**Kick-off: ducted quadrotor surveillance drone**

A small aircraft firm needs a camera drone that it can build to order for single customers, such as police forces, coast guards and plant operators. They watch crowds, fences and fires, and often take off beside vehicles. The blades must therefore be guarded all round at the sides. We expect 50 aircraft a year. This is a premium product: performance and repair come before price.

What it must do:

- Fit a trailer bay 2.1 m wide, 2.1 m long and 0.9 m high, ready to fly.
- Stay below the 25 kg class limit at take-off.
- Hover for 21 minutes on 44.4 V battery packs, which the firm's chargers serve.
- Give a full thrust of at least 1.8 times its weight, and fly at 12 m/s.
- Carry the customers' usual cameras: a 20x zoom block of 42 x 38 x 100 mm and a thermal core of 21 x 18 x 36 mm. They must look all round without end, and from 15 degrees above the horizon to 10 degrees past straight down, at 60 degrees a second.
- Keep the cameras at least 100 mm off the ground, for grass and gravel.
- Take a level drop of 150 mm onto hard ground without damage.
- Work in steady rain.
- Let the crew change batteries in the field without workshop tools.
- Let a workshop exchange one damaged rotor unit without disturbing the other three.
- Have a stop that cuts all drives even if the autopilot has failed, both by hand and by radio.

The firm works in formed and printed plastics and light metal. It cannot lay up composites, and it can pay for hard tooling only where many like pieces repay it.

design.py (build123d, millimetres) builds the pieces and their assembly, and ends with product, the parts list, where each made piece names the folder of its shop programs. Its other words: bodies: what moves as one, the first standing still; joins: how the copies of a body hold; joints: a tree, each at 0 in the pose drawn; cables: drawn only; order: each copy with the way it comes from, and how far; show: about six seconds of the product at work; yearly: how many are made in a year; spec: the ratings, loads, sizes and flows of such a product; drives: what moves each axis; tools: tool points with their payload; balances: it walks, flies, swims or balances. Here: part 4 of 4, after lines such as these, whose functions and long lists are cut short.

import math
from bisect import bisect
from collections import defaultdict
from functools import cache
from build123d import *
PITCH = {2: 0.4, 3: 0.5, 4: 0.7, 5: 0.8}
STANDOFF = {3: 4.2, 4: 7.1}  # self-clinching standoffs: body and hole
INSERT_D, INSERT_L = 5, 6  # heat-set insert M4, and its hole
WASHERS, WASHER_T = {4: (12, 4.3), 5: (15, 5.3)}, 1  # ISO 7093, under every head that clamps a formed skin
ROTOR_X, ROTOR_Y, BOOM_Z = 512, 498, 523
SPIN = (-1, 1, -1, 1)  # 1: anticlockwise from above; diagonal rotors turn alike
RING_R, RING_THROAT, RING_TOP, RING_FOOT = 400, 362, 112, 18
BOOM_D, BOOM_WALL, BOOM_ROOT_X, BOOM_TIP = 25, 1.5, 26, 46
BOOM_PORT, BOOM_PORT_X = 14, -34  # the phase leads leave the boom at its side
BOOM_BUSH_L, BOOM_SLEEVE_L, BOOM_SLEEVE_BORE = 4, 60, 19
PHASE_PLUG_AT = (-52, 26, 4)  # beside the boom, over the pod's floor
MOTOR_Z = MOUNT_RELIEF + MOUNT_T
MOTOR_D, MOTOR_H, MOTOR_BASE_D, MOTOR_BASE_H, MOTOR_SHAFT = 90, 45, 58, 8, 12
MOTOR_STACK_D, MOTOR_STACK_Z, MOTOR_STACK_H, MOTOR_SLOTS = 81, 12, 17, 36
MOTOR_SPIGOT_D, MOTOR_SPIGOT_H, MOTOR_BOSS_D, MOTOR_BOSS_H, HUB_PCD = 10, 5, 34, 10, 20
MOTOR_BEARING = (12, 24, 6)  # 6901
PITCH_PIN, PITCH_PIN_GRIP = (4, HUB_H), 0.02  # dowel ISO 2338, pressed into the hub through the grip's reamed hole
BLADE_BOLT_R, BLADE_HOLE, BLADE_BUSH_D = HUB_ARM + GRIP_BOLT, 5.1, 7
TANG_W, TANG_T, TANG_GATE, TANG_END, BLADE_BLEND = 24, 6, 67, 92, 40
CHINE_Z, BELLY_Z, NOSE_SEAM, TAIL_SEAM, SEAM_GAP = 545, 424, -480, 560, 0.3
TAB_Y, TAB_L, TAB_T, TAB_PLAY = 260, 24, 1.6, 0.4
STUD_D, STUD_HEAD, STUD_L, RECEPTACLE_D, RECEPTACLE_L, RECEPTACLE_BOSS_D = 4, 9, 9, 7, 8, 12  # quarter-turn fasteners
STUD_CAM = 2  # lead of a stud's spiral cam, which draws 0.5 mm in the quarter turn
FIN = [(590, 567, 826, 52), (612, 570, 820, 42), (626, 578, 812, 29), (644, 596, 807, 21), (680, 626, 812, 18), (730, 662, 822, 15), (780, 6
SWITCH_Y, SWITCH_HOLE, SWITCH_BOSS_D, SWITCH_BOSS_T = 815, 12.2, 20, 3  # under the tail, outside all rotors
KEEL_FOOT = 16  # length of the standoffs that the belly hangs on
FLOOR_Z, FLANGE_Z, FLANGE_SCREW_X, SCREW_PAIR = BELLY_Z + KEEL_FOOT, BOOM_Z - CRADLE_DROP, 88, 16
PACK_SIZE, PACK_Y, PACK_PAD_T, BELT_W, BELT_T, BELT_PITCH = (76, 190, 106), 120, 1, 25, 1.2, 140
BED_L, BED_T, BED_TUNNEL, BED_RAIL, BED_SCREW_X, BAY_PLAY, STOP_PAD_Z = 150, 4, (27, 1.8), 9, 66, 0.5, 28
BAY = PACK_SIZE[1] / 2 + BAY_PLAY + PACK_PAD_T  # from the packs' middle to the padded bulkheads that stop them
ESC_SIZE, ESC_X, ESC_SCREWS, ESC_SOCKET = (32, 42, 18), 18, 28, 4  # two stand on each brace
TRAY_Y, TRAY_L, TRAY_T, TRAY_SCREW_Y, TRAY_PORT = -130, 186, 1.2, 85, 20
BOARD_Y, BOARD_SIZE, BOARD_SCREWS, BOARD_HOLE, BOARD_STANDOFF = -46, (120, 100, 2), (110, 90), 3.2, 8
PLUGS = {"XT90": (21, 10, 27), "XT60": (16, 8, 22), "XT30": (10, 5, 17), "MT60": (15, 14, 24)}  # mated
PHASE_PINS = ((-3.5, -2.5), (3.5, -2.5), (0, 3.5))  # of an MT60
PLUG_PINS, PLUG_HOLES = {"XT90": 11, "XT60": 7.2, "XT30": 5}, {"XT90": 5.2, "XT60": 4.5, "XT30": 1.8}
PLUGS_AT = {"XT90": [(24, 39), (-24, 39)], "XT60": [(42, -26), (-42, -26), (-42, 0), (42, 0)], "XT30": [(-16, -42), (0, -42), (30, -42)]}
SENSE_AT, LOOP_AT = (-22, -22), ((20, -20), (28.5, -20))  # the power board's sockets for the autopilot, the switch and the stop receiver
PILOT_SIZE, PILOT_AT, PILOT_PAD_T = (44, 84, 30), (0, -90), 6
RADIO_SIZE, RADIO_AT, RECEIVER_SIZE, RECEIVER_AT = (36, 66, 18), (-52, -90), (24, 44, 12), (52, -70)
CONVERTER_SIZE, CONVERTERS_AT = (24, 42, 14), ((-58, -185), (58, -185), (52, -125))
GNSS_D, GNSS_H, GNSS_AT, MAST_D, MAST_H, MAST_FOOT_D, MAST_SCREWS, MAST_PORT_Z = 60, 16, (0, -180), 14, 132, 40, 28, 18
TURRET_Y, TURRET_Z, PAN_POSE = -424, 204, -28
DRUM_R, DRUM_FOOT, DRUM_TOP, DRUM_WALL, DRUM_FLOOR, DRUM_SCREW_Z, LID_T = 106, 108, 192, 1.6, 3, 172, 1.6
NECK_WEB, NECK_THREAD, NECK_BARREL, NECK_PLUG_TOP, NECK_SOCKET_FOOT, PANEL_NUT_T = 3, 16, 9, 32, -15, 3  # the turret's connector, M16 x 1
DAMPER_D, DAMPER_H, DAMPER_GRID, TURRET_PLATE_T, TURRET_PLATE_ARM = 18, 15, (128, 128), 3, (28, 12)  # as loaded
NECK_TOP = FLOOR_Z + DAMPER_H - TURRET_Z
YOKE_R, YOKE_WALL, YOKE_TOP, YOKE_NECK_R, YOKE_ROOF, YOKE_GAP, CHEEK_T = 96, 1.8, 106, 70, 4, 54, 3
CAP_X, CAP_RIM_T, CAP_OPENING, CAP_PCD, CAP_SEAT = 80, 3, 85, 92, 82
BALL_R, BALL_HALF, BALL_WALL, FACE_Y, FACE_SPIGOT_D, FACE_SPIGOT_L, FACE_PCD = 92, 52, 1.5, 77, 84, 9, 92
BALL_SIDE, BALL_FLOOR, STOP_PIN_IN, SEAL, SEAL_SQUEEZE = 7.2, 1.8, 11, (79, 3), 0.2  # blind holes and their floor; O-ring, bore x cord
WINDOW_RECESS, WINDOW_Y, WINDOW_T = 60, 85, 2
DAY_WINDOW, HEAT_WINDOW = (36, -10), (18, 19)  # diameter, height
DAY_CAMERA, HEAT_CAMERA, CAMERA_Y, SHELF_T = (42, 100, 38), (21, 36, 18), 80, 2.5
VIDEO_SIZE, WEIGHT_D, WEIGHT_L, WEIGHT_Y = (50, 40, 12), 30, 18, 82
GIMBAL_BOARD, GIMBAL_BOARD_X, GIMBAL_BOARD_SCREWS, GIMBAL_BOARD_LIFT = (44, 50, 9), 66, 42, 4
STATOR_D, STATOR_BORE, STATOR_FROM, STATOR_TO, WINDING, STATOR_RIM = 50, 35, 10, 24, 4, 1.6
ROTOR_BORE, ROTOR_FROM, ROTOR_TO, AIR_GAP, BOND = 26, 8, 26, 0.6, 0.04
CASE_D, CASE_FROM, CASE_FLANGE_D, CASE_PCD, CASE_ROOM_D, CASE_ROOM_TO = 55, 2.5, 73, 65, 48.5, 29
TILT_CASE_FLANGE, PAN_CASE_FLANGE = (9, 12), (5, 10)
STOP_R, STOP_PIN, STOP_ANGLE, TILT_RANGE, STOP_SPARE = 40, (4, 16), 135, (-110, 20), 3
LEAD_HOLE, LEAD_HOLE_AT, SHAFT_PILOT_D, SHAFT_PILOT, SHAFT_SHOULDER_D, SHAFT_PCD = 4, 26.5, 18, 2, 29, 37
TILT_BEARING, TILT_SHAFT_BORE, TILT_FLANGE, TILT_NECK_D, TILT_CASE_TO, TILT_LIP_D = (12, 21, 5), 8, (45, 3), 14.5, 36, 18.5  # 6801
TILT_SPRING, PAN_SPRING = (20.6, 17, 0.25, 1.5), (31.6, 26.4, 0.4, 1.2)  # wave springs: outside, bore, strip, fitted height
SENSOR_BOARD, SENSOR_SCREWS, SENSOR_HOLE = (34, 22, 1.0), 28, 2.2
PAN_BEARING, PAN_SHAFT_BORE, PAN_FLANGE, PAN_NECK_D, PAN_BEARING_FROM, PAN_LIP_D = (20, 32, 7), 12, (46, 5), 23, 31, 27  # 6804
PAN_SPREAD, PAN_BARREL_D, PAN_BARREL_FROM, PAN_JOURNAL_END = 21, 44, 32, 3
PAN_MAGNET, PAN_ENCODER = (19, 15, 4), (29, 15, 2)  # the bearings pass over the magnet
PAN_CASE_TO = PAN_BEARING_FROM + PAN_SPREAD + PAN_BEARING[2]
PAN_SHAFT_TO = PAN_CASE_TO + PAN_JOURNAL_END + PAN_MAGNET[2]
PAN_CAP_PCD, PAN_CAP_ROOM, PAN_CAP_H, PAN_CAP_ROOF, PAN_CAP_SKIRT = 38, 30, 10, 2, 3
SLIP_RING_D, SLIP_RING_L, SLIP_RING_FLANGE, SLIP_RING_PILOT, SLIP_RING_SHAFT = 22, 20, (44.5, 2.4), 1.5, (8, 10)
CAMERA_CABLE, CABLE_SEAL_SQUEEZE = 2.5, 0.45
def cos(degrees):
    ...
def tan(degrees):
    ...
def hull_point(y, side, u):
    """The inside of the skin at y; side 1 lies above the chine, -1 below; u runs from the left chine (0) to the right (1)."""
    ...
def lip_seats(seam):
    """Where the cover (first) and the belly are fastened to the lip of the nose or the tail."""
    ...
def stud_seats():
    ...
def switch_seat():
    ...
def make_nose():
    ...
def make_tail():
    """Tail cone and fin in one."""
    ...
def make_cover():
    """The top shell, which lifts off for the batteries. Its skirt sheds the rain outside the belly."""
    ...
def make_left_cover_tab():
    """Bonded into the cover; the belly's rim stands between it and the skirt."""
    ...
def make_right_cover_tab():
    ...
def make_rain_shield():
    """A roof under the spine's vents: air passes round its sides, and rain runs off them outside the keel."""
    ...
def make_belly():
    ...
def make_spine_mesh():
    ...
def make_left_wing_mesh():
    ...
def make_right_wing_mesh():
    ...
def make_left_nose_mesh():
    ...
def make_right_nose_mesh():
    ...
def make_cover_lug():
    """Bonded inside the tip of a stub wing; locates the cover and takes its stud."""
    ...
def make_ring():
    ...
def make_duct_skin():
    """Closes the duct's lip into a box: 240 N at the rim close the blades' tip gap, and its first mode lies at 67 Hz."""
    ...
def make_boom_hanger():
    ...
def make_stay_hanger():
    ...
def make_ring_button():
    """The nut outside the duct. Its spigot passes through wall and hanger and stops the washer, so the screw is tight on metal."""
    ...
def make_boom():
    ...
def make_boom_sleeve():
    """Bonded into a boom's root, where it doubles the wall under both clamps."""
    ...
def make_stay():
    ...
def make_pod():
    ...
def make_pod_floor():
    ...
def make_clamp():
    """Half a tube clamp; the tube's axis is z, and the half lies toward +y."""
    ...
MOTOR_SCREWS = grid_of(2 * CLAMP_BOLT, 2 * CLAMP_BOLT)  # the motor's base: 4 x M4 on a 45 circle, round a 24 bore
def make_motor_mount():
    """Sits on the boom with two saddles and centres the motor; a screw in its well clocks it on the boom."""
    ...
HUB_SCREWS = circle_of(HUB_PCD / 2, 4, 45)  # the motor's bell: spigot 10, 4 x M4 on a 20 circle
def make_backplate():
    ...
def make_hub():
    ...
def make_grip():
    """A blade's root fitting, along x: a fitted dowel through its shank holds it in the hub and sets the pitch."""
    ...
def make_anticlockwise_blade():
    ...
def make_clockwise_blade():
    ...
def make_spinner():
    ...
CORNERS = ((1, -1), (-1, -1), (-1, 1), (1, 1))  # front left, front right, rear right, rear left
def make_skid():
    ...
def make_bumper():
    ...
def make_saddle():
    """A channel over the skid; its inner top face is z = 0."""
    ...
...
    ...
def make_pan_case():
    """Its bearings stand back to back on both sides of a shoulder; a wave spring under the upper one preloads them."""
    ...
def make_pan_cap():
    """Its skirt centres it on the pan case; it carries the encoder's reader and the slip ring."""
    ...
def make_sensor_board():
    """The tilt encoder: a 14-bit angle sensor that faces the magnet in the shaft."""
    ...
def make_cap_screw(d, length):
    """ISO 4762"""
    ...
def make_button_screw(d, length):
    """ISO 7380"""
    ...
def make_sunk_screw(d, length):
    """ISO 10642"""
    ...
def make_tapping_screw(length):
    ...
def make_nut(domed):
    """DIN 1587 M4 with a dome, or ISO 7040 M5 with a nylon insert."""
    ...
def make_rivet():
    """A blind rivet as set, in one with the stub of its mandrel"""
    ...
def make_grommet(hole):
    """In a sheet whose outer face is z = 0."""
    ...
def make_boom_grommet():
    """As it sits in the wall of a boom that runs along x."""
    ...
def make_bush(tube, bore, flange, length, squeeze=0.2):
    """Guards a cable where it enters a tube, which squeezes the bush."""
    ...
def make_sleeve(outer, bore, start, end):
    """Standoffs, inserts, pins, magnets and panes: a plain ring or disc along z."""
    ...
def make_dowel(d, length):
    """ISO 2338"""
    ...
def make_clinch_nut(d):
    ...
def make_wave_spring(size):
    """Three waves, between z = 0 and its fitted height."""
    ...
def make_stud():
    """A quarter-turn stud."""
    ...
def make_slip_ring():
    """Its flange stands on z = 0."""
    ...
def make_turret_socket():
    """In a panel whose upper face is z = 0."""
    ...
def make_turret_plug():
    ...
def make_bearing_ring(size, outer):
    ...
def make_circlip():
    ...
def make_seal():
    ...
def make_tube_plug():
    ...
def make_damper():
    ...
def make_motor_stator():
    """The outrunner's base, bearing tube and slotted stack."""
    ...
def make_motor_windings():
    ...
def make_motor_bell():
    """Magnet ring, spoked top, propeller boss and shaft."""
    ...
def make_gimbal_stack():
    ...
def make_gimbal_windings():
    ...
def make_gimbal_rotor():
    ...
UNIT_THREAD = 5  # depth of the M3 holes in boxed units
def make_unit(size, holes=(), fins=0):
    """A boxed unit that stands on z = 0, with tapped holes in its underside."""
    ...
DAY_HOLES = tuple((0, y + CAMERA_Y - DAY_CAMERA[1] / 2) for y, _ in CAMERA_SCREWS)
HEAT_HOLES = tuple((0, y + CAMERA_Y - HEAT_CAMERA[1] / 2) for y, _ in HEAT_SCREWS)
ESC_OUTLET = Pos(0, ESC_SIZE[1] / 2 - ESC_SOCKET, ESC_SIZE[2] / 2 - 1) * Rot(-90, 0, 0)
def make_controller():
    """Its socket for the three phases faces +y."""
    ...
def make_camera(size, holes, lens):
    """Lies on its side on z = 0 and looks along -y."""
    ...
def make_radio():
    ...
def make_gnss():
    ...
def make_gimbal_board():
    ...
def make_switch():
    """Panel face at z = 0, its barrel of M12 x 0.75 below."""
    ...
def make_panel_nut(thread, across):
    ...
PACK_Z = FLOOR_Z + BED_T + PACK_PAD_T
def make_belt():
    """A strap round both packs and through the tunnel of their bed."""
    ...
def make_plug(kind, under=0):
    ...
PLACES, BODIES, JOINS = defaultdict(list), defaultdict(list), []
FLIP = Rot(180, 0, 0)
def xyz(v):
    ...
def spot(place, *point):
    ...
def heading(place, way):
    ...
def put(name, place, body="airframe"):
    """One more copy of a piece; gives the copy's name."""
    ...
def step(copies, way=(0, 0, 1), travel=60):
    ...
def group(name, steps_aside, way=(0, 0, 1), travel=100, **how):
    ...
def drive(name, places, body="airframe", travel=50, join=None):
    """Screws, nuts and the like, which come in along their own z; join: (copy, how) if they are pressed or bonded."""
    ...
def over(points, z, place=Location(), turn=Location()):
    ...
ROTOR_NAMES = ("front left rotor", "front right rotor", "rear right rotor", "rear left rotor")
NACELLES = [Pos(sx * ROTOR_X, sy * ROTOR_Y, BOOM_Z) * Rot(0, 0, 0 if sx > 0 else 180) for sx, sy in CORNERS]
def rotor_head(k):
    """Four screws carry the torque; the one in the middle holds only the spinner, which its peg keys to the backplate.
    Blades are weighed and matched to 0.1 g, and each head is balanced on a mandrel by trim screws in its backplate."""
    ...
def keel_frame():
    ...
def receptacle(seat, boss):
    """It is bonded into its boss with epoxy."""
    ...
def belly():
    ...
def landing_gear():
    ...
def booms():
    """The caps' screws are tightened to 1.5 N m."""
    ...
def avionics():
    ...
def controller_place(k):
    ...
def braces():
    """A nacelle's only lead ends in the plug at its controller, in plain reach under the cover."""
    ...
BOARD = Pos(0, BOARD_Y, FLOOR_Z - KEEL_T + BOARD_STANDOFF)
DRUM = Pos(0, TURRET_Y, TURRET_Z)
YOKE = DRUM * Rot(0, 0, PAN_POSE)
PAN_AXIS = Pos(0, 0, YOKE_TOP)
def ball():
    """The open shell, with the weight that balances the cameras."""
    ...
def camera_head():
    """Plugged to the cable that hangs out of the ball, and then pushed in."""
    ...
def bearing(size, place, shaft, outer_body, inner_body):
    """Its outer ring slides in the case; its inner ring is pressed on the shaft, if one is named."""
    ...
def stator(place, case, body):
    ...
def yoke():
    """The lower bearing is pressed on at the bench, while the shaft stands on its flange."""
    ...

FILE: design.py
def tilt_side(s):
    """The bearing is pressed on its shaft at the bench; the case then slides over it by hand."""
    side = YOKE * side_plane(s).location
    out, stub, case = heading(side, (0, 0, 1)), put("Tilt shaft", side, "ball"), put("Tilt case" if s > 0 else "Idler case", side, "yoke")
    JOINS.append([stub, "Ball-1", "glue"])  # bedded in silicone, which seals the flange
    seal = drive("Cable seal", [side * Pos(0, 0, -SHAFT_PILOT) * FLIP], "ball", join=(stub, "press")) if s < 0 else []
    order = [*group(f"tilt shaft {s}", [{"put": [stub]}, bearing("Tilt", side * Pos(0, 0, CASE_ROOM_TO), stub, "yoke", "ball"), *seal], out),
             *drive("Tapping screw 2.9x9.5", over(SHAFT_SCREWS, TILT_FLANGE[1], side), "ball", 60)]
    if s > 0:
        inside = stator(side, case, "yoke")
        order += [*drive("Stop pin", [side * Pos(*STOP_AT, -STOP_PIN_IN)], "ball", 70, ("Ball-1", "glue")), *drive("Gimbal rotor", [side], "ball", join=(stub, "glue")),
                  *drive("Tilt magnet", [side * Pos(0, 0, TILT_SHAFT_TO - 3)], "ball", join=(stub, "glue"))]
    else:
        inside = step(put("Tilt wave spring", side * Pos(0, 0, TILT_SHAFT_TO), "yoke"), -out)
    order += [*group(f"tilt case {s}", [{"put": [case]}, inside], out), *drive("Tapping screw 2.9x9.5", over(CASE_SCREWS, TILT_CASE_FLANGE[1], side), "yoke", 60)]
    if s > 0:
        order += [*drive("Tilt encoder board", [side * Pos(0, 0, TILT_CASE_TO)], "yoke"), *drive("Cap screw M2x5", over(SENSOR_POSTS, TILT_CASE_TO + SENSOR_BOARD[2], side), "yoke")]
    return order

def turret():
    """The pan axis comes first, and the slip ring's looms are laid into the empty yoke; the caps close last."""
    axis, roof = DRUM * PAN_AXIS, PAN_CASE_TO + PAN_CAP_H
    drum, case = put("Drum", DRUM), put("Pan case", axis)
    order = [{"put": [drum]}, *group("pan case", [{"put": [case]}, stator(axis, case, "airframe")]), *drive("Sunk screw M3x8", over(CASE_SCREWS, DRUM_FOOT, DRUM, FLIP)),
             *group("yoke", yoke(), (0, 0, -1)), *drive("Pan wave spring", [axis * Pos(0, 0, PAN_SPRING_AT)]),
             bearing("Pan", axis * Pos(0, 0, PAN_BEARING_FROM + PAN_SPREAD), None, "airframe", "yoke"), *drive("Circlip", [axis * Pos(0, 0, PAN_CASE_TO)], "yoke"),
             *drive("Pan magnet", [axis * Pos(0, 0, PAN_MAGNET_FROM)], "yoke", join=("Pan shaft-1", "glue")),
             *drive("Slip ring bush", [axis * Pos(0, 0, PAN_SHAFT_TO)], "yoke", join=("Pan shaft-1", "press"))]
    cap, seat = put("Pan cap", axis * Pos(0, 0, PAN_CASE_TO)), axis * Pos(0, 0, roof + PAN_CAP_ROOF)
    brushes, rings = put("Slip ring body", seat), put("Slip ring rotor", seat * Pos(0, 0, -SLIP_RING_PILOT), "yoke")
    JOINS.append([rings, "Slip ring bush-1", "press"])  # the soft bush drives it, and takes up 0.5 of offset
    post = DRUM_FOOT + DRUM_FLOOR + GIMBAL_BOARD_LIFT + 2
    order += [*group("pan cap", [{"put": [cap]}, *drive("Pan encoder", [axis * Pos(0, 0, roof) * FLIP], join=(cap, "glue"))]),
              step([brushes, rings]), *drive("Button screw M3x20", over(PAN_CAP_SCREWS, SLIP_RING_FLANGE[1], seat)),
              step(put("Gimbal controller", DRUM * Pos(GIMBAL_BOARD_X, 0, post)), travel=100), *drive("Tapping screw 2.9x9.5", over(GIMBAL_BOARD_POSTS, post + 1.6, DRUM), travel=100),
              *group("ball", ball(), (0, 0, -1), 200), *tilt_side(1), *tilt_side(-1), *camera_head()]
    for s in (1, -1):
        side = YOKE * side_plane(s, 0).location
        order += [*drive("Cheek cap", [side], "yoke"), *drive("Tapping screw 2.9x9.5", over(CAP_SCREWS, CAP_SEAT, side), "yoke")]
    lid, neck = put("Drum lid", DRUM), DRUM * Pos(0, 0, NECK_TOP)
    order += [*group("drum lid", [{"put": [lid]}, *drive("Insert M4x6", over(NECK_SCREWS, 0, neck), join=(lid, "press")), step(put("Turret socket", neck), (0, 0, -1), 100), *drive("Socket nut", [neck])]),
              *drive("Tapping screw 2.9x9.5", [DRUM * seat for seat in DRUM_SCREWS])]
    return [*group("turret", order, (0, 0, -1), 470), *drive("Button screw M4x10", over(NECK_SCREWS, TURRET_PLATE_T, neck), travel=200), *drive("Turret plug", [neck], travel=200)]


def batteries():
    """Each strap is laid into its bed's tunnel, and can be drawn out and renewed from above."""
    order, belts = [], []
    for y, way, wall in zip(BELTS, (-1, 1), ("Bulkhead-2", "Bulkhead-3")):
        at = Pos(0, y, FLOOR_Z)
        bed, pad = put("Battery bed", at), put("Battery pad", at * Pos(0, 0, BED_T))
        belts.append(put("Battery strap", Pos(0, y, 0)))
        JOINS.extend([[pad, bed, "glue"], [belts[-1], bed, "tie"]])
        order += [step(bed, travel=220), *drive("Sunk screw M3x8", over(BED_SCREWS, BED_T, at), travel=220), step(pad, travel=220),
                  *drive("Battery pad", [Pos(0, PACK_Y + way * BAY, FLOOR_Z + STOP_PAD_Z) * Rot(90 * way, 0, 0)], travel=30, join=(wall, "glue"))]
    packs = [put("Battery pack", Pos(s * PACK_SIZE[0] / 2, PACK_Y, PACK_Z)) for s in (1, -1)]
    JOINS.extend([belt, pack, "tie"] for belt in belts for pack in packs)  # drawn tight through a buckle
    return [*order, *[step(pack, travel=220) for pack in packs], {"put": belts, "in_place": "threaded"}]


def nose_and_tail():
    nose, tail, grilles = put("Nose", Location()), put("Tail", Location()), [put(name, Location()) for name in ("Left nose mesh", "Right nose mesh")]
    JOINS.extend([grille, nose, "glue"] for grille in grilles)
    seat = switch_seat()
    switch = [*drive("Arming switch", [seat]), {"put": [put("Switch nut", seat.location * Pos(0, 0, -SWITCH_BOSS_T) * FLIP)], "path": [xyz(seat.z_dir * -24), [0, -300, 0]]}]
    return [*group("nose", [{"put": [nose]}, *receptacle(lip_seats(NOSE_SEAM)[0], nose),
                            *[{"put": [g], "path": [[-s * 20, 40, 0], [0, 340, 0]]} for g, s in zip(grilles, (1, -1))]], (0, -1, 0), 450),
            *group("tail", [{"put": [tail]}, *receptacle(lip_seats(TAIL_SEAM)[0], tail), *switch], (0, 1, 0), 380),
            *drive("Tapping screw 2.9x9.5", lip_seats(NOSE_SEAM)[1:] + lip_seats(TAIL_SEAM)[1:])]


def cover():
    """Four captive studs hold it; a quarter turn with a coin frees each."""
    shell, grilles = put("Cover", Location()), [put(name, Location()) for name in ("Spine mesh", "Left wing mesh", "Right wing mesh")]
    shield, tabs = put("Rain shield", Location()), []
    narrower = hull_point(-TAB_Y, 1, 0).X - hull_point(TAB_Y, 1, 0).X
    for name, s in (("Left cover tab", 1), ("Right cover tab", -1)):
        tabs += [put(name, Location()), put(name, Pos(s * narrower, 0, 0) * Rot(0, 0, 180))]
    JOINS.extend([part, shell, "glue"] for part in (*grilles, shield, *tabs))
    return [*group("cover", [{"put": [shell]}, step(grilles, (0, 0, -1), 160), step([shield, *tabs], (0, 0, -1), 160)], travel=250), *drive("Cover stud", stud_seats())]


ORDER = [*keel_frame(), *belly(), *landing_gear(), *booms(), *braces(), *avionics(), *nose_and_tail(), *turret(), *batteries(), *cover(), *[s for k in range(4) for s in rotor_head(k)]]

# ---------------------------------------------------------------- cables

BEND_RATIO = 3.2  # a cable's bend radius, in diameters
RED_LEAD, BLACK_LEAD, SIGNAL_LEAD, VIDEO_LEAD = "#c0281e rubber", "black rubber", "#70747a rubber", "#2850a0 rubber"


def run(d, corners, body="airframe", place=Location()):
    """Points and directions along straight stretches, with each corner rounded."""
    corners = [spot(place, *c) for c in corners]
    ways = [(b - a).normalized() for a, b in zip(corners, corners[1:])]
    points = [(corners[0], ways[0])]
    for corner, before, after in zip(corners[1:], ways, ways[1:]):
        half = before.get_angle(after) / 2
        lead, radius = BEND_RATIO * d * tan(half), BEND_RATIO * d
        points.append((corner - before * lead, before))
        if half > 25:
            points.append((corner + (after - before).normalized() * radius * (1 / cos(half) - 1), (before + after).normalized()))
        points.append((corner + after * lead, after))
    points.append((corners[-1], ways[-1]))
    return [[body, xyz(p), xyz(way)] for k, (p, way) in enumerate(points) if k == 0 or (p - points[k - 1][0]).length > 1]


def cable(d, finish, corners, body="airframe", place=Location(), then=()):
    return {"d": d, "finish": finish, "through": run(d, corners, body, place) + list(then)}


def plug_top(kind, k, pin=0):
    x, y = PLUGS_AT[kind][k]
    return tuple(spot(BOARD, x + pin * PLUG_PINS[kind] / 2, y, BOARD_SIZE[2] + PLUGS[kind][2]))


def motor_leads(k):
    """Two 12 AWG leads and the throttle signal to a controller; from it three phases through the boom to the plug in the pod, and the motor's own tails."""
    (sx, sy), at, esc = CORNERS[k], NACELLES[k], controller_place(k)
    high, under_tray, inlet = BOOM_Z + 7.5, FLANGE_Z - 15, spot(esc, 0, -ESC_SIZE[1] / 2, ESC_SIZE[2] / 2 - 2)
    leads = []
    for outward in (-1, 1):
        x, y, z = plug_top("XT60", k, sx * outward)
        pole, aside = inlet.X + sx * outward * 5, sx * (84 + 2.5 * outward)
        if sy < 0:
            way = [(x, -250, under_tray), (pole, -300, inlet.Z)]
        else:
            way = [(sx * (68 + 2.5 * outward), -28 - 2 * outward, under_tray + 4), (sx * (72 + 2.5 * outward), -8, inlet.Z), (aside, 14, inlet.Z), (aside, 232, inlet.Z), (pole, 298 + 2 * outward, inlet.Z)]
        leads.append(cable(4.5, RED_LEAD if sx * outward > 0 else BLACK_LEAD, [(x, y, z), (x, y, under_tray), *way, (pole, inlet.Y, inlet.Z)]))
    way = [] if sy < 0 else [(sx * 14, -39, high), (sx * 82, -39, high), (sx * 82, 232, high)]
    leads.append(cable(2.5, SIGNAL_LEAD, [(sx * 14, PILOT_AT[1] + sy * PILOT_SIZE[1] / 2, high), *way, (sx * 14, inlet.Y - sy * 40, high), (inlet.X, inlet.Y - sy * 14, inlet.Z + 5), (inlet.X, inlet.Y, inlet.Z + 5)]))
    (plug_x, plug_y, plug_z), length = PHASE_PLUG_AT, PLUGS["MT60"][2]
    for (across, up), tail_y in zip(PHASE_PINS, (-5, 0, 5)):
        pin = spot(esc * ESC_OUTLET, 0, 0, length) + Vector(sy * across, 0, up)
        middle, lying = sx * 8 + sy * across * 0.6, 3 + up / 1.7
        pod = [(-440, -across / 2, lying), (-120, -across / 2 - 1.8, up / 1.7), (BOOM_PORT_X + across / 2, -across / 2 - 1.8, up / 1.7), (BOOM_PORT_X + across / 2, plug_y + across, up / 1.7), (plug_x, plug_y + across, plug_z + up)]
        entry = spot(at, *pod[0])
        leads.append(cable(3.5, BLACK_LEAD, [tuple(pin), (pin.X, pin.Y + sy * 12, pin.Z), (middle, sy * 455, entry.Z + 1), (middle, entry.Y, entry.Z + 1), *[tuple(spot(at, *p)) for p in pod]]))
        turn = plug_x - length - (16 if up > 0 else 12)
        leads.append(cable(3.5, BLACK_LEAD, [(plug_x - length, plug_y + across, plug_z + up), (turn, plug_y + across, plug_z + up), (turn, tail_y, MOTOR_Z + 4.5),
                                             (-math.sqrt(MOTOR_BASE_D ** 2 / 4 - tail_y ** 2), tail_y, MOTOR_Z + 4.5)], place=at))
    return leads


def fuselage_leads():
    front, deck = PILOT_AT[1] - PILOT_SIZE[1] / 2, FLANGE_Z + TRAY_T
    unit, window, top = deck + 8, TRAY_WINDOWS[1][0], PACK_Z + PACK_SIZE[2]
    leads = []
    for k in (0, 1):
        for pin, finish in ((1, RED_LEAD), (-1, BLACK_LEAD)):
            x, y, z = plug_top("XT90", k, pin)
            leads.append(cable(5.5, finish, [(x, PACK_Y - PACK_SIZE[1] / 2 + 7, top), (x, PACK_Y - PACK_SIZE[1] / 2 + 7, top + 20), (x, y, top + 20), (x, y, z)]))  # slack to lift the plug
    fore, aft = TRAY_WINDOWS[1][1] - 3, TRAY_WINDOWS[1][1] + 3
    feeds = [[(s * window, fore, 494), (s * window, fore, unit), (s * 46, fore, unit)] for s in (-1, 1)] + [[(window, aft, 494), (window, aft, unit + 2), (52, aft + 4, unit + 2), (52, -146, unit + 2)]]
    for k, way in enumerate(feeds):
        x, y, z = plug_top("XT30", k)
        leads.append(cable(3, RED_LEAD, [(x, y, z), (x, y, z + 9), *way]))
    neck, under_brace = TURRET_Z + NECK_TOP + NECK_PLUG_TOP, FLANGE_Z - 6

    def from_turret(x, y, rise):
        return [(x, TURRET_Y + y, neck), (x, TURRET_Y + y, under_brace), (x, -290, under_brace), (x, -262, rise)]

    sense, switch_socket, stop_socket = (spot(BOARD, *at, BOARD_SIZE[2] + 6) for at in (SENSE_AT, *LOOP_AT))
    switch = [tuple(switch_seat().offset(-depth).origin) for depth in (23, 33)]
    return leads + [
        cable(3, RED_LEAD, [(-58, -164, unit), (-58, -148, unit), (-12, -148, deck + 11), (-12, front, deck + 11)]),  # 5 V to the autopilot
        cable(3, RED_LEAD, [(46, -192, unit), (22, -192, deck + 13), (22, -160, deck + 13), (12, -145, deck + 11), (12, front, deck + 11)]),
        cable(3, RED_LEAD, [(52, -141, deck + CONVERTER_SIZE[2]), (52, -141, deck + 30), (-44, -141, deck + 30), (-44, -141, unit), (-44, RADIO_AT[1] - RADIO_SIZE[1] / 2, unit)]),  # 12 V to the radio
        cable(3, RED_LEAD, [*from_turret(3.2, 0, unit + 2), (10, -242, unit + 2), (78, -218, unit), (78, -125, unit), (64, -125, unit)]),  # 12 V to the turret
        cable(2.5, SIGNAL_LEAD, [*from_turret(0, -2, deck + 15), (-22, -225, deck + 15), (-22, -160, deck + 15), (-6, -145, deck + 15), (-6, front, deck + 15)]),  # its commands
        cable(2.5, VIDEO_LEAD, [*from_turret(-3.2, 0, unit), (-14, -244, unit), (-80, -218, unit), (-80, -105, unit), (RADIO_AT[0] - RADIO_SIZE[0] / 2, -105, unit)]),  # its video, to the radio
        cable(2.5, SIGNAL_LEAD, [(RADIO_AT[0] + RADIO_SIZE[0] / 2, RADIO_AT[1], deck + 12), (-PILOT_SIZE[0] / 2, RADIO_AT[1], deck + 12)]),
        cable(2.5, SIGNAL_LEAD, [(RECEIVER_AT[0] - RECEIVER_SIZE[0] / 2, RECEIVER_AT[1], deck + 9), (PILOT_SIZE[0] / 2, RECEIVER_AT[1], deck + 9)]),
        cable(2.5, SIGNAL_LEAD, [(*GNSS_AT, deck + MAST_H), (*GNSS_AT, deck + MAST_PORT_Z - 1), (0, front, deck + MAST_PORT_Z - 1)]),
        cable(2.5, RED_LEAD, [*switch, (0, 560, 545), (40, 440, 545), (90, 240, deck + 16), (90, 14, deck + 16), (58, -24, deck + 16), (58, -24, 480), (switch_socket.X, -34, 478),
                              (switch_socket.X, switch_socket.Y, 478), tuple(switch_socket)]),  # stop loop: the arming switch
        cable(2.5, RED_LEAD, [(RECEIVER_AT[0], RECEIVER_AT[1] + RECEIVER_SIZE[1] / 2, deck + 6), (RECEIVER_AT[0], -31, deck + 6), (RECEIVER_AT[0], -31, 484), (stop_socket.X, -38, 484),
                              (stop_socket.X, stop_socket.Y, 484), tuple(stop_socket)]),  # stop loop: the receiver's contact
        cable(2.5, SIGNAL_LEAD, [tuple(sense), (sense.X, sense.Y, 472), (-window, aft, 494), (-window, aft, deck + 33), (-8, -150, deck + 33), (-8, front, deck + 33)])]  # current and voltage


def turret_leads():
    top, exit_z, exit_x = YOKE_TOP + PAN_CASE_TO + PAN_CAP_H, YOKE_TOP + LEAD_HOLE_AT, BALL_HALF + LEAD_HOLE_AT
    brushes, inlet = top + PAN_CAP_ROOF + SLIP_RING_L, NECK_TOP + NECK_SOCKET_FOOT
    winding, board = STATOR_D / 2 - STATOR_RIM, BALL_HALF + TILT_CASE_TO + SENSOR_BOARD[2]

    def to_cheek(s, y):
        """From the slip ring down the pan shaft, and over the ball into a cheek."""
        return [(s * 2, y / 3, top + PAN_CAP_ROOF - SLIP_RING_PILOT - SLIP_RING_SHAFT[1]), (s * 2, y / 3, BALL_R + 4.5), (s * 44, y / 2, BALL_R + 4.5), (s * 66, y, 78), (s * 66, y, 47)]

    return [
        cable(3, RED_LEAD, [(3, 2, inlet), (3, 2, 208), (72, 6, 184), (72, 6, 126)], place=DRUM),  # 12 V to the controller
        cable(2.5, SIGNAL_LEAD, [(0, 4, inlet), (0, 6, 207), (64, 12, 184), (64, 12, 126)], place=DRUM),  # its commands
        cable(2.5, VIDEO_LEAD, [(-3, 0, brushes), (-3, 0, inlet)], place=DRUM),  # the video passes the controller by
        cable(3, BLACK_LEAD, [(56, -11, 126), (56, -11, 186), (26, -8, brushes + 10), (2, -5, brushes + 10), (2, -5, brushes)], place=DRUM),  # slip ring
        cable(2.5, BLACK_LEAD, [(winding, 0, exit_z), (32, 0, exit_z), (40, 0, 123), (GIMBAL_BOARD_X - GIMBAL_BOARD[0] / 2 + 4, 0, 123)], place=DRUM),  # pan motor
        cable(2, SIGNAL_LEAD, [(PAN_ENCODER[0] / 2, 0, top - 1.4), (56, 0, top - 1.4), (56, 0, 126)], place=DRUM),  # pan encoder
        cable(2.5, BLACK_LEAD, [*to_cheek(1, -2), (exit_x, 0, 35), (exit_x, 0, winding)], "yoke", YOKE),  # tilt motor
        cable(2, SIGNAL_LEAD, [*to_cheek(1, 6), (84, 6, 30), (board + 1.3, 0, 18), (board + 1.3, 0, 3)], "yoke", YOKE),  # tilt encoder
        cable(CAMERA_CABLE, BLACK_LEAD, [*to_cheek(-1, 0), (-84, 0, 28), (-91, 0, 16), (-91, 0, 0), (-78, 0, 0)], "yoke", YOKE,  # the cameras' cable twists in the idler shaft
              run(CAMERA_CABLE, [(-46, 0, 0), (-34, 0, 0), (-34, VIDEO_Y, 0), (SHELF_X - VIDEO_SIZE[2], VIDEO_Y, 0)], "ball", YOKE)),
        cable(2, SIGNAL_LEAD, [(-8, DAY_CAMERA[1] - CAMERA_Y, -14), (-8, VIDEO_Y - 10, -14), (SHELF_X - VIDEO_SIZE[2], VIDEO_Y - 10, -14)], "ball", YOKE),
        cable(2, SIGNAL_LEAD, [(0, HEAT_CAMERA[1] - CAMERA_Y, HEAT_WINDOW[1]), (0, VIDEO_Y - 10, HEAT_WINDOW[1]), (SHELF_X - VIDEO_SIZE[2], VIDEO_Y - 10, HEAT_WINDOW[1])], "ball", YOKE)]


CABLES = [*[lead for k in range(4) for lead in motor_leads(k)], *fuselage_leads(), *turret_leads()]

if __name__ == "__main__":
    def copies(name, piece):
        return [place * piece for place in PLACES[name]]

    assembly = Compound(children=[
        *copies("Keel", make_keel()),  # Keel
        *copies("Nose", make_nose()),  # Nose
        *copies("Cover", make_cover()),  # Cover
        *copies("Belly", make_belly()),  # Belly
        *copies("Tail", make_tail()),  # Tail
        *copies("Cover lug", make_cover_lug()),  # Cover lug
        *copies("Left cover tab", make_left_cover_tab()),  # Left cover tab
        *copies("Right cover tab", make_right_cover_tab()),  # Right cover tab
        *copies("Rain shield", make_rain_shield()),  # Rain shield
        *copies("Spine mesh", make_spine_mesh()),  # Spine mesh
        *copies("Left wing mesh", make_left_wing_mesh()),  # Left wing mesh
        *copies("Right wing mesh", make_right_wing_mesh()),  # Right wing mesh
        *copies("Left nose mesh", make_left_nose_mesh()),  # Left nose mesh
        *copies("Right nose mesh", make_right_nose_mesh()),  # Right nose mesh
        *copies("Turret plate", make_turret_plate()),  # Turret plate
        *copies("Power board", make_power_board()),  # Power board
        *copies("Boom", make_boom()),  # Boom
        *copies("Stay", make_stay()),  # Stay
        *copies("Pod", make_pod()),  # Pod
        *copies("Pod floor", make_pod_floor()),  # Pod floor
        *copies("Motor mount", make_motor_mount()),  # Motor mount
        *copies("Boom sleeve", make_boom_sleeve()),  # Boom sleeve
        *copies("Boom hanger", make_boom_hanger()),  # Boom hanger
        *copies("Stay hanger", make_stay_hanger()),  # Stay hanger
        *copies("Ring button", make_ring_button()),  # Ring button
        *copies("Clockwise blade", make_clockwise_blade()),  # Clockwise blade
        *copies("Anticlockwise blade", make_anticlockwise_blade()),  # Anticlockwise blade
        *copies("Spinner", make_spinner()),  # Spinner
        *copies("Leg", make_leg()),  # Leg
        *copies("Leg strap", make_leg_strap()),  # Leg strap
        *copies("Leg doubler", make_leg_doubler()),  # Leg doubler
        *copies("Saddle", make_saddle()),  # Saddle
        *copies("Outer gusset", make_outer_gusset()),  # Outer gusset
        *copies("Inner gusset", make_inner_gusset()),  # Inner gusset
        *copies("Socket plate", make_socket_plate()),  # Socket plate
        *copies("Skid", make_skid()),  # Skid
        *copies("Drum", make_drum()),  # Drum
        *copies("Drum lid", make_drum_lid()),  # Drum lid
        *copies("Yoke", make_yoke()),  # Yoke
        *copies("Cheek cap", make_cheek_cap()),  # Cheek cap
        *copies("Ball", make_ball()),  # Ball
        *copies("Face plate", make_face_plate()),  # Face plate
        *copies("Pan shaft", make_pan_shaft()),  # Pan shaft
        *copies("Pan case", make_pan_case()),  # Pan case
        *copies("Pan cap", make_pan_cap()),  # Pan cap
        *copies("Tilt shaft", make_tilt_shaft()),  # Tilt shaft
        *copies("Tilt case", make_tilt_case()),  # Tilt case
        *copies("Idler case", make_idler_case()),  # Idler case
        *copies("Motor stator", make_motor_stator()),  # Motor stator
        *copies("Motor windings", make_motor_windings()),  # Motor windings
        *copies("Motor bell", make_motor_bell()),  # Motor bell
        *copies("Gimbal windings", make_gimbal_windings()),  # Gimbal windings
        *copies("Gimbal rotor", make_gimbal_rotor()),  # Gimbal rotor
        *copies("Circlip", make_circlip()),  # Circlip
        *copies("Damper", make_damper()),  # Damper
        *copies("Radio", make_radio()),  # Radio
        *copies("Avionics tray", make_tray()),  # Avionics tray
        *copies("Aerial mast", make_mast()),  # Aerial mast
        *copies("Battery bed", make_pack_bed()),  # Battery bed
        *copies("Battery pad", make_pack_pad()),  # Battery pad
        *copies("Autopilot pad", make_pilot_pad()),  # Autopilot pad
        *copies("Tube clamp", make_clamp()),  # Tube clamp
        *copies("Duct ring", make_ring()),  # Duct ring
        *copies("Duct skin", make_duct_skin()),  # Duct skin
        *copies("Spinner backplate", make_backplate()),  # Spinner backplate
        *copies("Rotor hub", make_hub()),  # Rotor hub
        *copies("Blade grip", make_grip()),  # Blade grip
        *copies("Pitch pin", make_dowel(*PITCH_PIN)),  # Pitch pin
        *copies("Blade bush", make_sleeve(BLADE_BUSH_D, BLADE_HOLE, -TANG_T / 2, TANG_T / 2)),  # Blade bush
        *copies("Skid bumper", make_bumper()),  # Skid bumper
        *copies("Balance weight", make_weight()),  # Balance weight
        *copies("Tilt encoder board", make_sensor_board()),  # Tilt encoder board
        *copies("Motor bearing", make_sleeve(MOTOR_BEARING[1], MOTOR_BEARING[0], 0, MOTOR_BEARING[2])),  # Motor bearing
        *copies("Motor controller", make_controller()),  # Motor controller
        *copies("Gimbal stator", make_gimbal_stack()),  # Gimbal stator
        *copies("Pan bearing outer", make_bearing_ring(PAN_BEARING, True)),  # Pan bearing outer
        *copies("Pan bearing inner", make_bearing_ring(PAN_BEARING, False)),  # Pan bearing inner
        *copies("Tilt bearing outer", make_bearing_ring(TILT_BEARING, True)),  # Tilt bearing outer
        *copies("Tilt bearing inner", make_bearing_ring(TILT_BEARING, False)),  # Tilt bearing inner
        *copies("Pan wave spring", make_wave_spring(PAN_SPRING)),  # Pan wave spring
        *copies("Tilt wave spring", make_wave_spring(TILT_SPRING)),  # Tilt wave spring
        *copies("Pan magnet", make_sleeve(*PAN_MAGNET[:2], 0, PAN_MAGNET[2])),  # Pan magnet
        *copies("Pan encoder", make_sleeve(*PAN_ENCODER[:2], 0, PAN_ENCODER[2])),  # Pan encoder
        *copies("Slip ring body", make_slip_ring()),  # Slip ring body
        *copies("Slip ring rotor", make_sleeve(SLIP_RING_SHAFT[0], 0, -SLIP_RING_SHAFT[1], 0)),  # Slip ring rotor
        *copies("Slip ring bush", make_bush(PAN_SHAFT_BORE, SLIP_RING_SHAFT[0] - 0.2, 14, 6)),  # Slip ring bush
        *copies("Gimbal controller", make_gimbal_board()),  # Gimbal controller
        *copies("Day camera", make_camera(DAY_CAMERA, DAY_HOLES, 34)),  # Day camera
        *copies("Thermal camera", make_camera(HEAT_CAMERA, HEAT_HOLES, 16)),  # Thermal camera
        *copies("Video encoder", make_unit(VIDEO_SIZE, VIDEO_HOLES, 6)),  # Video encoder
        *copies("Day window", make_sleeve(DAY_WINDOW[0], 0, 0, WINDOW_T)),  # Day window
        *copies("Thermal window", make_sleeve(HEAT_WINDOW[0], 0, 0, WINDOW_T)),  # Thermal window
        *copies("Stay plug", make_tube_plug()),  # Stay plug
        *copies("Battery pack", make_unit(PACK_SIZE)),  # Battery pack
        *copies("Battery strap", make_belt()),  # Battery strap
        *copies("Autopilot", make_unit(PILOT_SIZE)),  # Autopilot
        *copies("Satellite aerial", make_gnss()),  # Satellite aerial
        *copies("Receiver", make_unit(RECEIVER_SIZE, tuple(end_screws(RECEIVER_SIZE)))),  # Receiver
        *copies("Converter 5 V", make_unit(CONVERTER_SIZE, tuple(end_screws(CONVERTER_SIZE)), 5)),  # Converter 5 V
        *copies("Converter 12 V", make_unit(CONVERTER_SIZE, tuple(end_screws(CONVERTER_SIZE)), 7)),  # Converter 12 V
        *copies("Plug XT90", make_plug("XT90")),  # Plug XT90
        *copies("Plug XT60", make_plug("XT60")),  # Plug XT60
        *copies("Plug XT30", make_plug("XT30")),  # Plug XT30
        *copies("Plug MT60", make_plug("MT60")),  # Plug MT60
        *copies("Turret socket", make_turret_socket()),  # Turret socket
        *copies("Socket nut", make_panel_nut(NECK_THREAD, 19)),  # Socket nut
        *copies("Turret plug", make_turret_plug()),  # Turret plug
        *copies("Arming switch", make_switch()),  # Arming switch
        *copies("Leg sleeve", make_leg_sleeve()),  # Leg sleeve
        *copies("Skid sleeve", make_skid_sleeve()),  # Skid sleeve
        *copies("Switch nut", make_panel_nut(12, 14)),  # Switch nut
        *copies("Ball seal", make_seal()),  # Ball seal
        *copies("Stop pin", make_dowel(*STOP_PIN)),  # Stop pin
        *copies("Tilt magnet", make_sleeve(TILT_SHAFT_BORE - BOND, 0, 0, 3)),  # Tilt magnet
        *copies("Lock nut M5", make_nut(False)),  # Lock nut M5
        *copies("Dome nut M4", make_nut(True)),  # Dome nut M4
        *copies("Clinch nut M3", make_clinch_nut(3)),  # Clinch nut M3
        *copies("Boom cradle", make_cradle()),  # Boom cradle
        *copies("Bulkhead", make_bulkhead()),  # Bulkhead
        *copies("Keel brace", make_brace()),  # Keel brace
        *copies("Leg block", make_leg_block()),  # Leg block
        *copies("Blind rivet", make_rivet()),  # Blind rivet
        *copies("Tray grommet", make_grommet(TRAY_PORT)),  # Tray grommet
        *copies("Boom grommet", make_boom_grommet()),  # Boom grommet
        *copies("Boom bush", make_bush(BOOM_D - 2 * BOOM_WALL, BOOM_SLEEVE_BORE - 1, BOOM_D - 0.5, BOOM_BUSH_L)),  # Boom bush
        *copies("Cable seal", make_bush(TILT_SHAFT_BORE, CAMERA_CABLE, 11, 6, CABLE_SEAL_SQUEEZE)),  # Cable seal
        *copies("Clinch nut M4", make_clinch_nut(4)),  # Clinch nut M4
        *copies("Standoff M4x16", make_sleeve(STANDOFF[4], 4, 0, KEEL_FOOT)),  # Standoff M4x16
        *copies("Standoff M3x8", make_sleeve(STANDOFF[3], 3, 0, BOARD_STANDOFF)),  # Standoff M3x8
        *copies("Cover stud", make_stud()),  # Cover stud
        *copies("Stud receptacle", make_sleeve(RECEPTACLE_D, STUD_D, -RECEPTACLE_L, 0)),  # Stud receptacle
        *copies("Washer M4", make_sleeve(*WASHERS[4], 0, WASHER_T)),  # Washer M4
        *copies("Washer M5", make_sleeve(*WASHERS[5], 0, WASHER_T)),  # Washer M5
        *copies("Insert M4x6", make_sleeve(INSERT_D, 4, -INSERT_L, 0)),  # Insert M4x6
        *copies("Button screw M3x16", make_button_screw(3, 16)),  # Button screw M3x16
        *copies("Button screw M3x20", make_button_screw(3, 20)),  # Button screw M3x20
        *copies("Button screw M3x5", make_button_screw(3, 5)),  # Button screw M3x5
        *copies("Button screw M3x6", make_button_screw(3, 6)),  # Button screw M3x6
        *copies("Button screw M3x8", make_button_screw(3, 8)),  # Button screw M3x8
        *copies("Button screw M4x10", make_button_screw(4, 10)),  # Button screw M4x10
        *copies("Button screw M4x25", make_button_screw(4, 25)),  # Button screw M4x25
        *copies("Button screw M4x45", make_button_screw(4, 45)),  # Button screw M4x45
        *copies("Button screw M4x5", make_button_screw(4, 5)),  # Button screw M4x5
        *copies("Button screw M4x8", make_button_screw(4, 8)),  # Button screw M4x8
        *copies("Button screw M4x6", make_button_screw(4, 6)),  # Button screw M4x6
        *copies("Cap screw M2x5", make_cap_screw(2, 5)),  # Cap screw M2x5
        *copies("Cap screw M4x25", make_cap_screw(4, 25)),  # Cap screw M4x25
        *copies("Cap screw M4x30", make_cap_screw(4, 30)),  # Cap screw M4x30

        *copies("Cap screw M4x40", make_cap_screw(4, 40)),  # Cap screw M4x40
        *copies("Cap screw M5x12", make_cap_screw(5, 12)),  # Cap screw M5x12
        *copies("Cap screw M5x20", make_cap_screw(5, 20)),  # Cap screw M5x20
        *copies("Sunk screw M3x8", make_sunk_screw(3, 8)),  # Sunk screw M3x8
        *copies("Tapping screw 2.9x13", make_tapping_screw(13)),  # Tapping screw 2.9x13
        *copies("Tapping screw 2.9x16", make_tapping_screw(16)),  # Tapping screw 2.9x16
        *copies("Tapping screw 2.9x9.5", make_tapping_screw(9.5)),  # Tapping screw 2.9x9.5
    ])

GREY, WHITE, DARK, BLACK = "#aab0b0 paint", "#e6e4dc paint", "#55565a paint", "#1c1c1e paint"
TUBE, SHEET, PLATE, STRONG = "aluminium 6061-T6", "aluminium 5052-H32", "aluminium 6061-T6", "aluminium 7075-T6"


def made(name, material, finish, **more):
    return {name: {"folder": name.lower().replace(" ", "_"), "material": material, "finish": finish, **more}}


def bought(name, sold_as, material, finish, grams, **more):
    return {name: {"bought": sold_as, "material": material, "finish": finish, "grams": grams, **more}}


def tapped(d, points, start, end):
    return [{"male": False, "d": d, "pitch": PITCH[d], "from": [x, y, start], "to": [x, y, end]} for x, y in points]


STANDARDS = {"Cap screw": "ISO4762", "Button screw": "ISO7380", "Sunk screw": "ISO10642", "Tapping screw": "TAPPING", "Lock nut": "ISO7040", "Dome nut": "DIN1587",
             "Clinch nut": "CLINCH", "Standoff": "STANDOFF", "Insert": "INSERT"}
OUTRUNNER = "brushless outrunner motor 8117, 100 KV, 44.4 V, 50 A and 2200 W peak, 36 slots, 42 poles"
FRAMELESS = "frameless gimbal motor 5014, 18 slots, 20 poles, 12 V, 0.42 N m"
SWITCH = "sealed latching push switch for a 12 mm hole, 60 V 2 A, with nut"
SLIP_RING = "flanged capsule slip ring 22 mm, 18 ways, 2 A, two pairs for 100 Mbit/s Ethernet"
TURRET_PLUG = "keyed circular connector M16, 12 poles, 5 A, socket with nut and plug"
QUARTER_TURN = "captive quarter-turn fastener 4 mm, coin slot, with bond-in receptacle"

product = {
    "name": "Shrouded quadrotor camera drone",
    "yearly": 50,
    "pieces": {
        **made("Nose", "PA12", "#b4b6b0 paint"),
        **made("Cover", "ASA", "#d9d7cd paint"),
        **made("Belly", "ASA", GREY),
        **made("Tail", "PA12", "#c4c5c0 paint"),
        **made("Cover lug", "PA12", "white plastic"),
        **made("Left cover tab", "PA12", "white plastic"),
        **made("Right cover tab", "PA12", "white plastic"),
        **made("Rain shield", "ASA", "white plastic"),
        **made("Spine mesh", "PA12", BLACK),
        **made("Left wing mesh", "PA12", BLACK),
        **made("Right wing mesh", "PA12", BLACK),
        **made("Left nose mesh", "PA12", BLACK),
        **made("Right nose mesh", "PA12", BLACK),
        **made("Keel", SHEET, "aluminium"),
        **made("Bulkhead", SHEET, "aluminium"),
        **made("Keel brace", PLATE, "aluminium"),
        **made("Boom cradle", STRONG, "aluminium"),
        **made("Turret plate", PLATE, "aluminium"),
        **made("Avionics tray", SHEET, "aluminium"),
        **made("Aerial mast", "PA12", "white plastic"),
        **made("Battery bed", "ASA", "white plastic"),
        **made("Battery pad", "rubber EPDM", "black rubber"),
        **made("Autopilot pad", "foam", "dark grey foam"),
        **made("Power board", "FR4", "green"),
        **made("Tube clamp", PLATE, "aluminium"),
        **made("Boom", TUBE, "#26262a anodised aluminium"),
        **made("Stay", TUBE, "#26262a anodised aluminium"),
        **made("Pod", "PA12", GREY),
        **made("Pod floor", "ASA", "#aab0b0 plastic"),
        **made("Motor mount", PLATE, "aluminium"),
        **made("Boom sleeve", TUBE, "aluminium"),
        **made("Duct ring", "ASA", GREY),
        **made("Duct skin", "ASA", GREY),
        **made("Boom hanger", "PA12", GREY),
        **made("Stay hanger", "PA12", GREY),
        **made("Ring button", PLATE, "polished aluminium"),
        **made("Spinner backplate", PLATE, "black anodised aluminium"),
        **made("Rotor hub", PLATE, "black anodised aluminium"),
        **made("Blade grip", STRONG, "black anodised aluminium"),
        **made("Clockwise blade", "PA6-GF30", "black plastic"),
        **made("Anticlockwise blade", "PA6-GF30", "black plastic"),
        **made("Spinner", "PA12", WHITE),
        **made("Leg", TUBE, "#8f8c86 anodised aluminium"),  # the springs of the gear: 55 mm in a drop of 200
        **made("Leg block", PLATE, "aluminium"),
        **made("Leg sleeve", TUBE, "aluminium"),
        **made("Skid sleeve", TUBE, "aluminium"),
        **made("Leg strap", PLATE, "aluminium"),
        **made("Leg doubler", STRONG, "#8f8c86 anodised aluminium"),
        **made("Saddle", SHEET, "polished aluminium"),
        **made("Outer gusset", SHEET, "polished aluminium"),
        **made("Inner gusset", SHEET, "polished aluminium"),
        **made("Socket plate", SHEET, "polished aluminium"),
        **made("Skid", "PA6", "#3a3838 plastic"),
        **made("Skid bumper", "rubber EPDM", "black rubber"),
        **made("Drum", "PA12", DARK),
        **made("Drum lid", "PA12", DARK),
        **made("Yoke", "PA12", DARK),
        **made("Cheek cap", "PA12", DARK),
        **made("Ball", "PA12", DARK),
        **made("Face plate", "PA12", DARK),
        **made("Balance weight", "brass C360", "brass"),
        **made("Pan shaft", PLATE, "aluminium"),
        **made("Pan case", PLATE, "aluminium"),
        **made("Pan cap", "PA12", "white plastic"),
        **made("Tilt shaft", PLATE, "aluminium"),
        **made("Tilt case", PLATE, "aluminium"),
        **made("Idler case", PLATE, "aluminium"),
        **made("Tilt encoder board", "FR4", "green"),
        **bought("Motor stator", OUTRUNNER, "aluminium, laminated silicon steel", "steel", 179, threads=tapped(4, MOTOR_SCREWS, 0, MOTOR_BASE_H)),
        **bought("Motor windings", OUTRUNNER, "copper", "copper", 96),
        **bought("Motor bearing", OUTRUNNER, "bearing steel", "ground steel", 11),
        **bought("Motor bell", OUTRUNNER, "aluminium, steel, neodymium magnets", "black anodised aluminium", 156,
                 threads=tapped(4, HUB_SCREWS, MOTOR_H, MOTOR_H - MOTOR_BOSS_H) + tapped(4, [(0, 0)], MOTOR_H + MOTOR_SPIGOT_H, MOTOR_H + MOTOR_SPIGOT_H - MOTOR_BOSS_H)),
        **bought("Motor controller", "brushless speed controller 60 A, 12S, sensorless, opto-isolated input, MT60 socket", "aluminium", "black anodised aluminium", 45, threads=tapped(3, ESC_HOLES, 0, UNIT_THREAD)),
        **bought("Gimbal stator", FRAMELESS, "laminated silicon steel", "steel", 69.3),
        **bought("Gimbal windings", FRAMELESS, "copper, potted", "copper", 43),
        **bought("Gimbal rotor", FRAMELESS, "steel ring with neodymium magnets", "nickel", 48.8),
        **{f"{axis} bearing {ring}": {"bought": f"BEARING {number}"} for axis, number in (("Pan", 6804), ("Tilt", 6801)) for ring in ("outer", "inner")},
        **bought("Circlip", "shaft circlip DIN 471 20 x 1.2, groove 19 x 1.3", "spring steel", "blackened steel", 1.3, flexible=True),
        **bought("Pan wave spring", "wave spring washer for a 32 mm bearing bore, 31.6 x 26.4 x 0.4, free height 3, 50 N", "spring steel", "blackened steel", 0.8, flexible=True),
        **bought("Tilt wave spring", "wave spring washer for a 21 mm bearing bore, 20.6 x 17 x 0.25, free height 3, 25 N", "spring steel", "blackened steel", 0.2, flexible=True),
        **bought("Pan magnet", "diametric ring magnet 19 x 15 x 4", "neodymium", "nickel", 3.2),
        **bought("Pan encoder", "through-hole absolute magnetic encoder board, 14 bit, 5 V", "glass epoxy", "green", 5),
        **bought("Slip ring body", SLIP_RING, "plastic", "black plastic", 23),
        **bought("Slip ring rotor", SLIP_RING, "plastic", "black plastic", 1),
        **bought("Slip ring bush", "soft rubber bush for a 12 mm bore, hole 8", "silicone", "black rubber", 0.7),
        **bought("Gimbal controller", "two-axis brushless gimbal controller 12 V 5 A, encoder inputs", "glass epoxy", "blue", 22),
        **bought("Day camera", "colour zoom block camera 20x, 12 V 4 W", "aluminium, glass", "black plastic", 240, threads=tapped(3, DAY_HOLES, 0, UNIT_THREAD)),
        **bought("Thermal camera", "thermal camera core 640 x 512, 5 V 1 W", "aluminium", "black anodised aluminium", 28, threads=tapped(3, HEAT_HOLES, 0, UNIT_THREAD)),
        **bought("Video encoder", "two-channel video encoder with inertial sensor, Ethernet port and 5 V outlet, 12 V 3 W", "aluminium", "aluminium", 45, threads=tapped(3, VIDEO_HOLES, 0, UNIT_THREAD)),
        **bought("Day window", "optical window 36 x 2, coated", "glass", "#202030 glass", 5),
        **bought("Thermal window", "germanium window 18 x 2", "glass", "#2a2630 glass", 3),
        **bought("Damper", "silicone gel mount 18 x 15 M4, two tapped holes, 3 N/mm, for 0.5 kg", "silicone", "black rubber", 7, threads=tapped(4, [(0, 0)], 0, 4.5) + tapped(4, [(0, 0)], DAMPER_H, DAMPER_H - 4.5)),
        **bought("Stay plug", "rubber end plug for tube 20 x 0.8", "rubber EPDM", "black rubber", 1.5),
        **bought("Blind rivet", "blind rivet 3.2 x 6, dome, aluminium, grip 1.5 to 3.5", "aluminium AlMg3.5", "aluminium", 0.34, set=True),
        **bought("Tray grommet", "rubber grommet for a 20 mm hole, 20 x 15, 1.5 mm panel", "rubber", "black rubber", 1.9, flexible=True),
        **bought("Boom grommet", "rubber grommet for a 14 mm hole, 14 x 10, 1.5 mm panel", "rubber", "black rubber", 1.06, flexible=True),
        **bought("Boom bush", "slit rubber cable bush for a 22 mm bore", "rubber EPDM", "black rubber", 1),
        **bought("Cable seal", "single-wire rubber seal for an 8 mm bore, cable 2.5", "silicone", "black rubber", 0.4),
        **bought("Battery pack", "lithium polymer battery, 12 cells, 44.4 V 14 Ah 10 C, with protection board, 125 A fuse and thermistor", "lithium polymer cells", "#202838 plastic", 3100),
        **bought("Battery strap", "hook-and-loop strap 25 x 650 with buckle", "fabric", "black fabric", 17, flexible=True),
        **bought("Autopilot", "autopilot with two inertial units and barometer, 5 V 2.5 W", "aluminium", "#d86a1c plastic", 75),
        **bought("Satellite aerial", "GNSS receiver with aerial and compass, 5 V", "ABS", "black plastic", 48),
        **bought("Radio", "data and video radio 2.4 GHz, 12 V 8 W, Ethernet and serial ports, with two aerials", "aluminium", "black anodised aluminium", 85, threads=tapped(3, end_screws(RADIO_SIZE), 0, UNIT_THREAD)),
        **bought("Receiver", "command and stop receiver 868 MHz, 5 V, with a normally open stop relay 60 V", "ABS", "black plastic", 15, threads=tapped(3, end_screws(RECEIVER_SIZE), 0, UNIT_THREAD)),
        **bought("Converter 5 V", "step-down converter 60 V to 5 V 5 A", "aluminium", "aluminium", 28, threads=tapped(3, end_screws(CONVERTER_SIZE), 0, UNIT_THREAD)),
        **bought("Converter 12 V", "step-down converter 60 V to 12 V 8 A", "aluminium", "aluminium", 32, threads=tapped(3, end_screws(CONVERTER_SIZE), 0, UNIT_THREAD)),
        **bought("Plug XT90", "anti-spark connector XT90-S, 90 A, plug and socket", "PA6, brass", "yellow plastic", 15),
        **bought("Plug XT60", "connector XT60, 60 A, plug and socket", "PA6, brass", "yellow plastic", 7),
        **bought("Plug XT30", "connector XT30, 30 A, plug and socket", "PA6, brass", "yellow plastic", 2),
        **bought("Plug MT60", "three-pole connector MT60, 60 A, plug and socket", "PA6, brass", "yellow plastic", 9),
        **bought("Turret socket", TURRET_PLUG, "zinc alloy, PA6, brass", "nickel", 8, threads=[{"male": True, "d": NECK_THREAD, "pitch": 1, "from": [0, 0, -NECK_WEB], "to": [0, 0, NECK_BARREL]}]),
        **bought("Socket nut", TURRET_PLUG, "brass", "nickel", 2.5, threads=[{"male": False, "d": NECK_THREAD, "pitch": 1, "from": [0, 0, 0], "to": [0, 0, PANEL_NUT_T]}]),
        **bought("Turret plug", TURRET_PLUG, "zinc alloy, PA6, brass", "nickel", 14, threads=[{"male": False, "d": NECK_THREAD, "pitch": 1, "from": [0, 0, PANEL_NUT_T + 1.5], "to": [0, 0, NECK_BARREL]}]),
        **bought("Cover stud", QUARTER_TURN, "stainless steel 304", "stainless steel", 1.4, threads=[{"male": True, "d": STUD_D, "pitch": STUD_CAM, "from": [0, 0, 0], "to": [0, 0, -STUD_L]}]),
        **bought("Stud receptacle", QUARTER_TURN, "brass", "brass", 1.8, threads=[{"male": False, "d": STUD_D, "pitch": STUD_CAM, "from": [0, 0, 0], "to": [0, 0, -RECEPTACLE_L]}]),
        **bought("Blade bush", "knurled compression limiter 7 x 5.1 x 6", "brass", "brass", 0.9),
        **bought("Washer M4", "large washer ISO 7093 M4, 12 x 1", "stainless steel 304", "stainless steel", 0.8),
        **bought("Washer M5", "large washer ISO 7093 M5, 15 x 1", "stainless steel 304", "stainless steel", 1.2),
        **bought("Arming switch", SWITCH, "stainless steel 304", "stainless steel", 6, threads=[{"male": True, "d": 12, "pitch": 0.75, "from": [0, 0, 0], "to": [0, 0, -12]}]),
        **bought("Switch nut", SWITCH, "brass", "nickel", 1, threads=[{"male": False, "d": 12, "pitch": 0.75, "from": [0, 0, 0], "to": [0, 0, 3]}]),
        "Ball seal": {"bought": f"ORING {SEAL[0]}x{SEAL[1]}"},
        "Stop pin": {"bought": f"ISO2338 {STOP_PIN[0]}x{STOP_PIN[1]}"},
        "Pitch pin": {"bought": f"ISO2338 {PITCH_PIN[0]}x{PITCH_PIN[1]}"},
        "Tilt magnet": {"bought": "MAGNET 8x3"},  # magnetised across its diameter
        # Screws that end in metal carry a dry nylon patch: no liquid threadlocker comes near the ASA. Those on the belly are tightened to 0.8 N m
        **{name: {"bought": f"{STANDARDS[kind]} {size}", **({"finish": "stainless steel"} if kind.endswith(("screw", "Lock nut", "Dome nut")) else {})}
           for name in PLACES for kind, _, size in [name.rpartition(" ")] if kind in STANDARDS},
    },
    "bodies": {"airframe": BODIES["airframe"], **BODIES},
    "joins": JOINS,
    "joints": [
        *[{"name": name, "type": "hinge", "on": "airframe", "moves": name, "at": xyz(spot(at, 0, 0, MOTOR_Z + MOTOR_STACK_Z)), "axis": [0, 0, spin]} for name, at, spin in zip(ROTOR_NAMES, NACELLES, SPIN)],
        {"name": "pan", "type": "hinge", "on": "airframe", "moves": "yoke", "at": xyz(spot(DRUM * PAN_AXIS, 0, 0, PAN_BEARING_FROM)), "axis": [0, 0, 1]},
        {"name": "tilt", "type": "hinge", "on": "yoke", "moves": "ball", "at": xyz(YOKE.position), "axis": xyz(heading(YOKE, (-1, 0, 0))), "range": list(TILT_RANGE)},
    ],
    # 100 rpm a volt is 0.095 N m an ampere: 28 A all day, 48 A at most. Hover takes 2.1 N m at 2700 rpm; 3900 rpm lifts twice the weight
    "drives": [
        *[{"joint": name, "by": [f"Motor stator-{k}", f"Motor bell-{k}"], "rated": 2.7, "peak": 4.6, "speed": 23400} for k, name in enumerate(ROTOR_NAMES, 1)],
        {"joint": "pan", "by": ["Gimbal stator-1", "Gimbal rotor-1"], "rated": 0.42, "peak": 1.2, "speed": 90},
        {"joint": "tilt", "by": ["Gimbal stator-2", "Gimbal rotor-2"], "rated": 0.42, "peak": 1.2, "speed": 90},
    ],
    "tools": [{"on": "Face plate-1", "at": xyz(spot(YOKE, 0, -WINDOW_Y, 0)), "payload_kg": 0}],  # the turret is itself the 2 kg payload
    "balances": True,
    # 44.4 V, 63 A in hover and 190 A at most: two fused packs, 10 AWG, XT90-S, the power board's shunt and its MOSFET main switch.
    #   Each rotor: XT60, two 12 AWG leads, 60 A controller on a keel brace, MT60, three thin-walled 12 AWG phases through the boom, MT60 in the pod.
    #   Its throttle comes from the autopilot by the grey lead, to an opto-isolated input. Each converter: a fuse on the power board, XT30, a twin lead.
    # 5 V 5 A, twice over and not switched: the autopilot, and by its ports the receiver and the satellite aerial.
    # 12 V 8 A, switched with the rotors: the radio, and through the plug on the turret's neck the gimbal controller. This drives the pan motor and reads the pan encoder directly;
    #   the tilt motor, the tilt encoder (3.3 V) and the video encoder lie behind the slip ring. The video encoder feeds the day camera 12 V and the thermal camera 5 V.
    # Video: Ethernet from the video encoder through slip ring and turret plug straight to the radio, by the blue lead.
    # Stop: the arming switch and the receiver's stop relay lie in series in the gate supply of the main switch. Either one takes the power from all six drives,
    #   without the autopilot. The packs are changed and the cover is fitted with the switch off.
    "cables": CABLES,
    "order": ORDER,
    "show": [
        {"move": {**dict.fromkeys(ROTOR_NAMES, turns * 360), "pan": pan, "tilt": tilt}, "seconds": 1.5, "steady": True}
        for turns, pan, tilt in ((2, 70, -30), (6, -60, -45), (10, 28, -100), (14, 0, 15))
    ],
    "spec": {
        "grams": 20000,
        "size": [2 * (ROTOR_X + RING_R), 2 * (ROTOR_Y + RING_R), FIN[-1][0]],
        "volts": 44.4,
        "watts": 2800,  # in hover
        "run_hours": 0.35,
        "loads": [{"on": f"Motor stator-{k}", "newtons": 120, "way": [0, 0, 1]} for k in (1, 2, 3, 4)],  # full thrust
    },
}
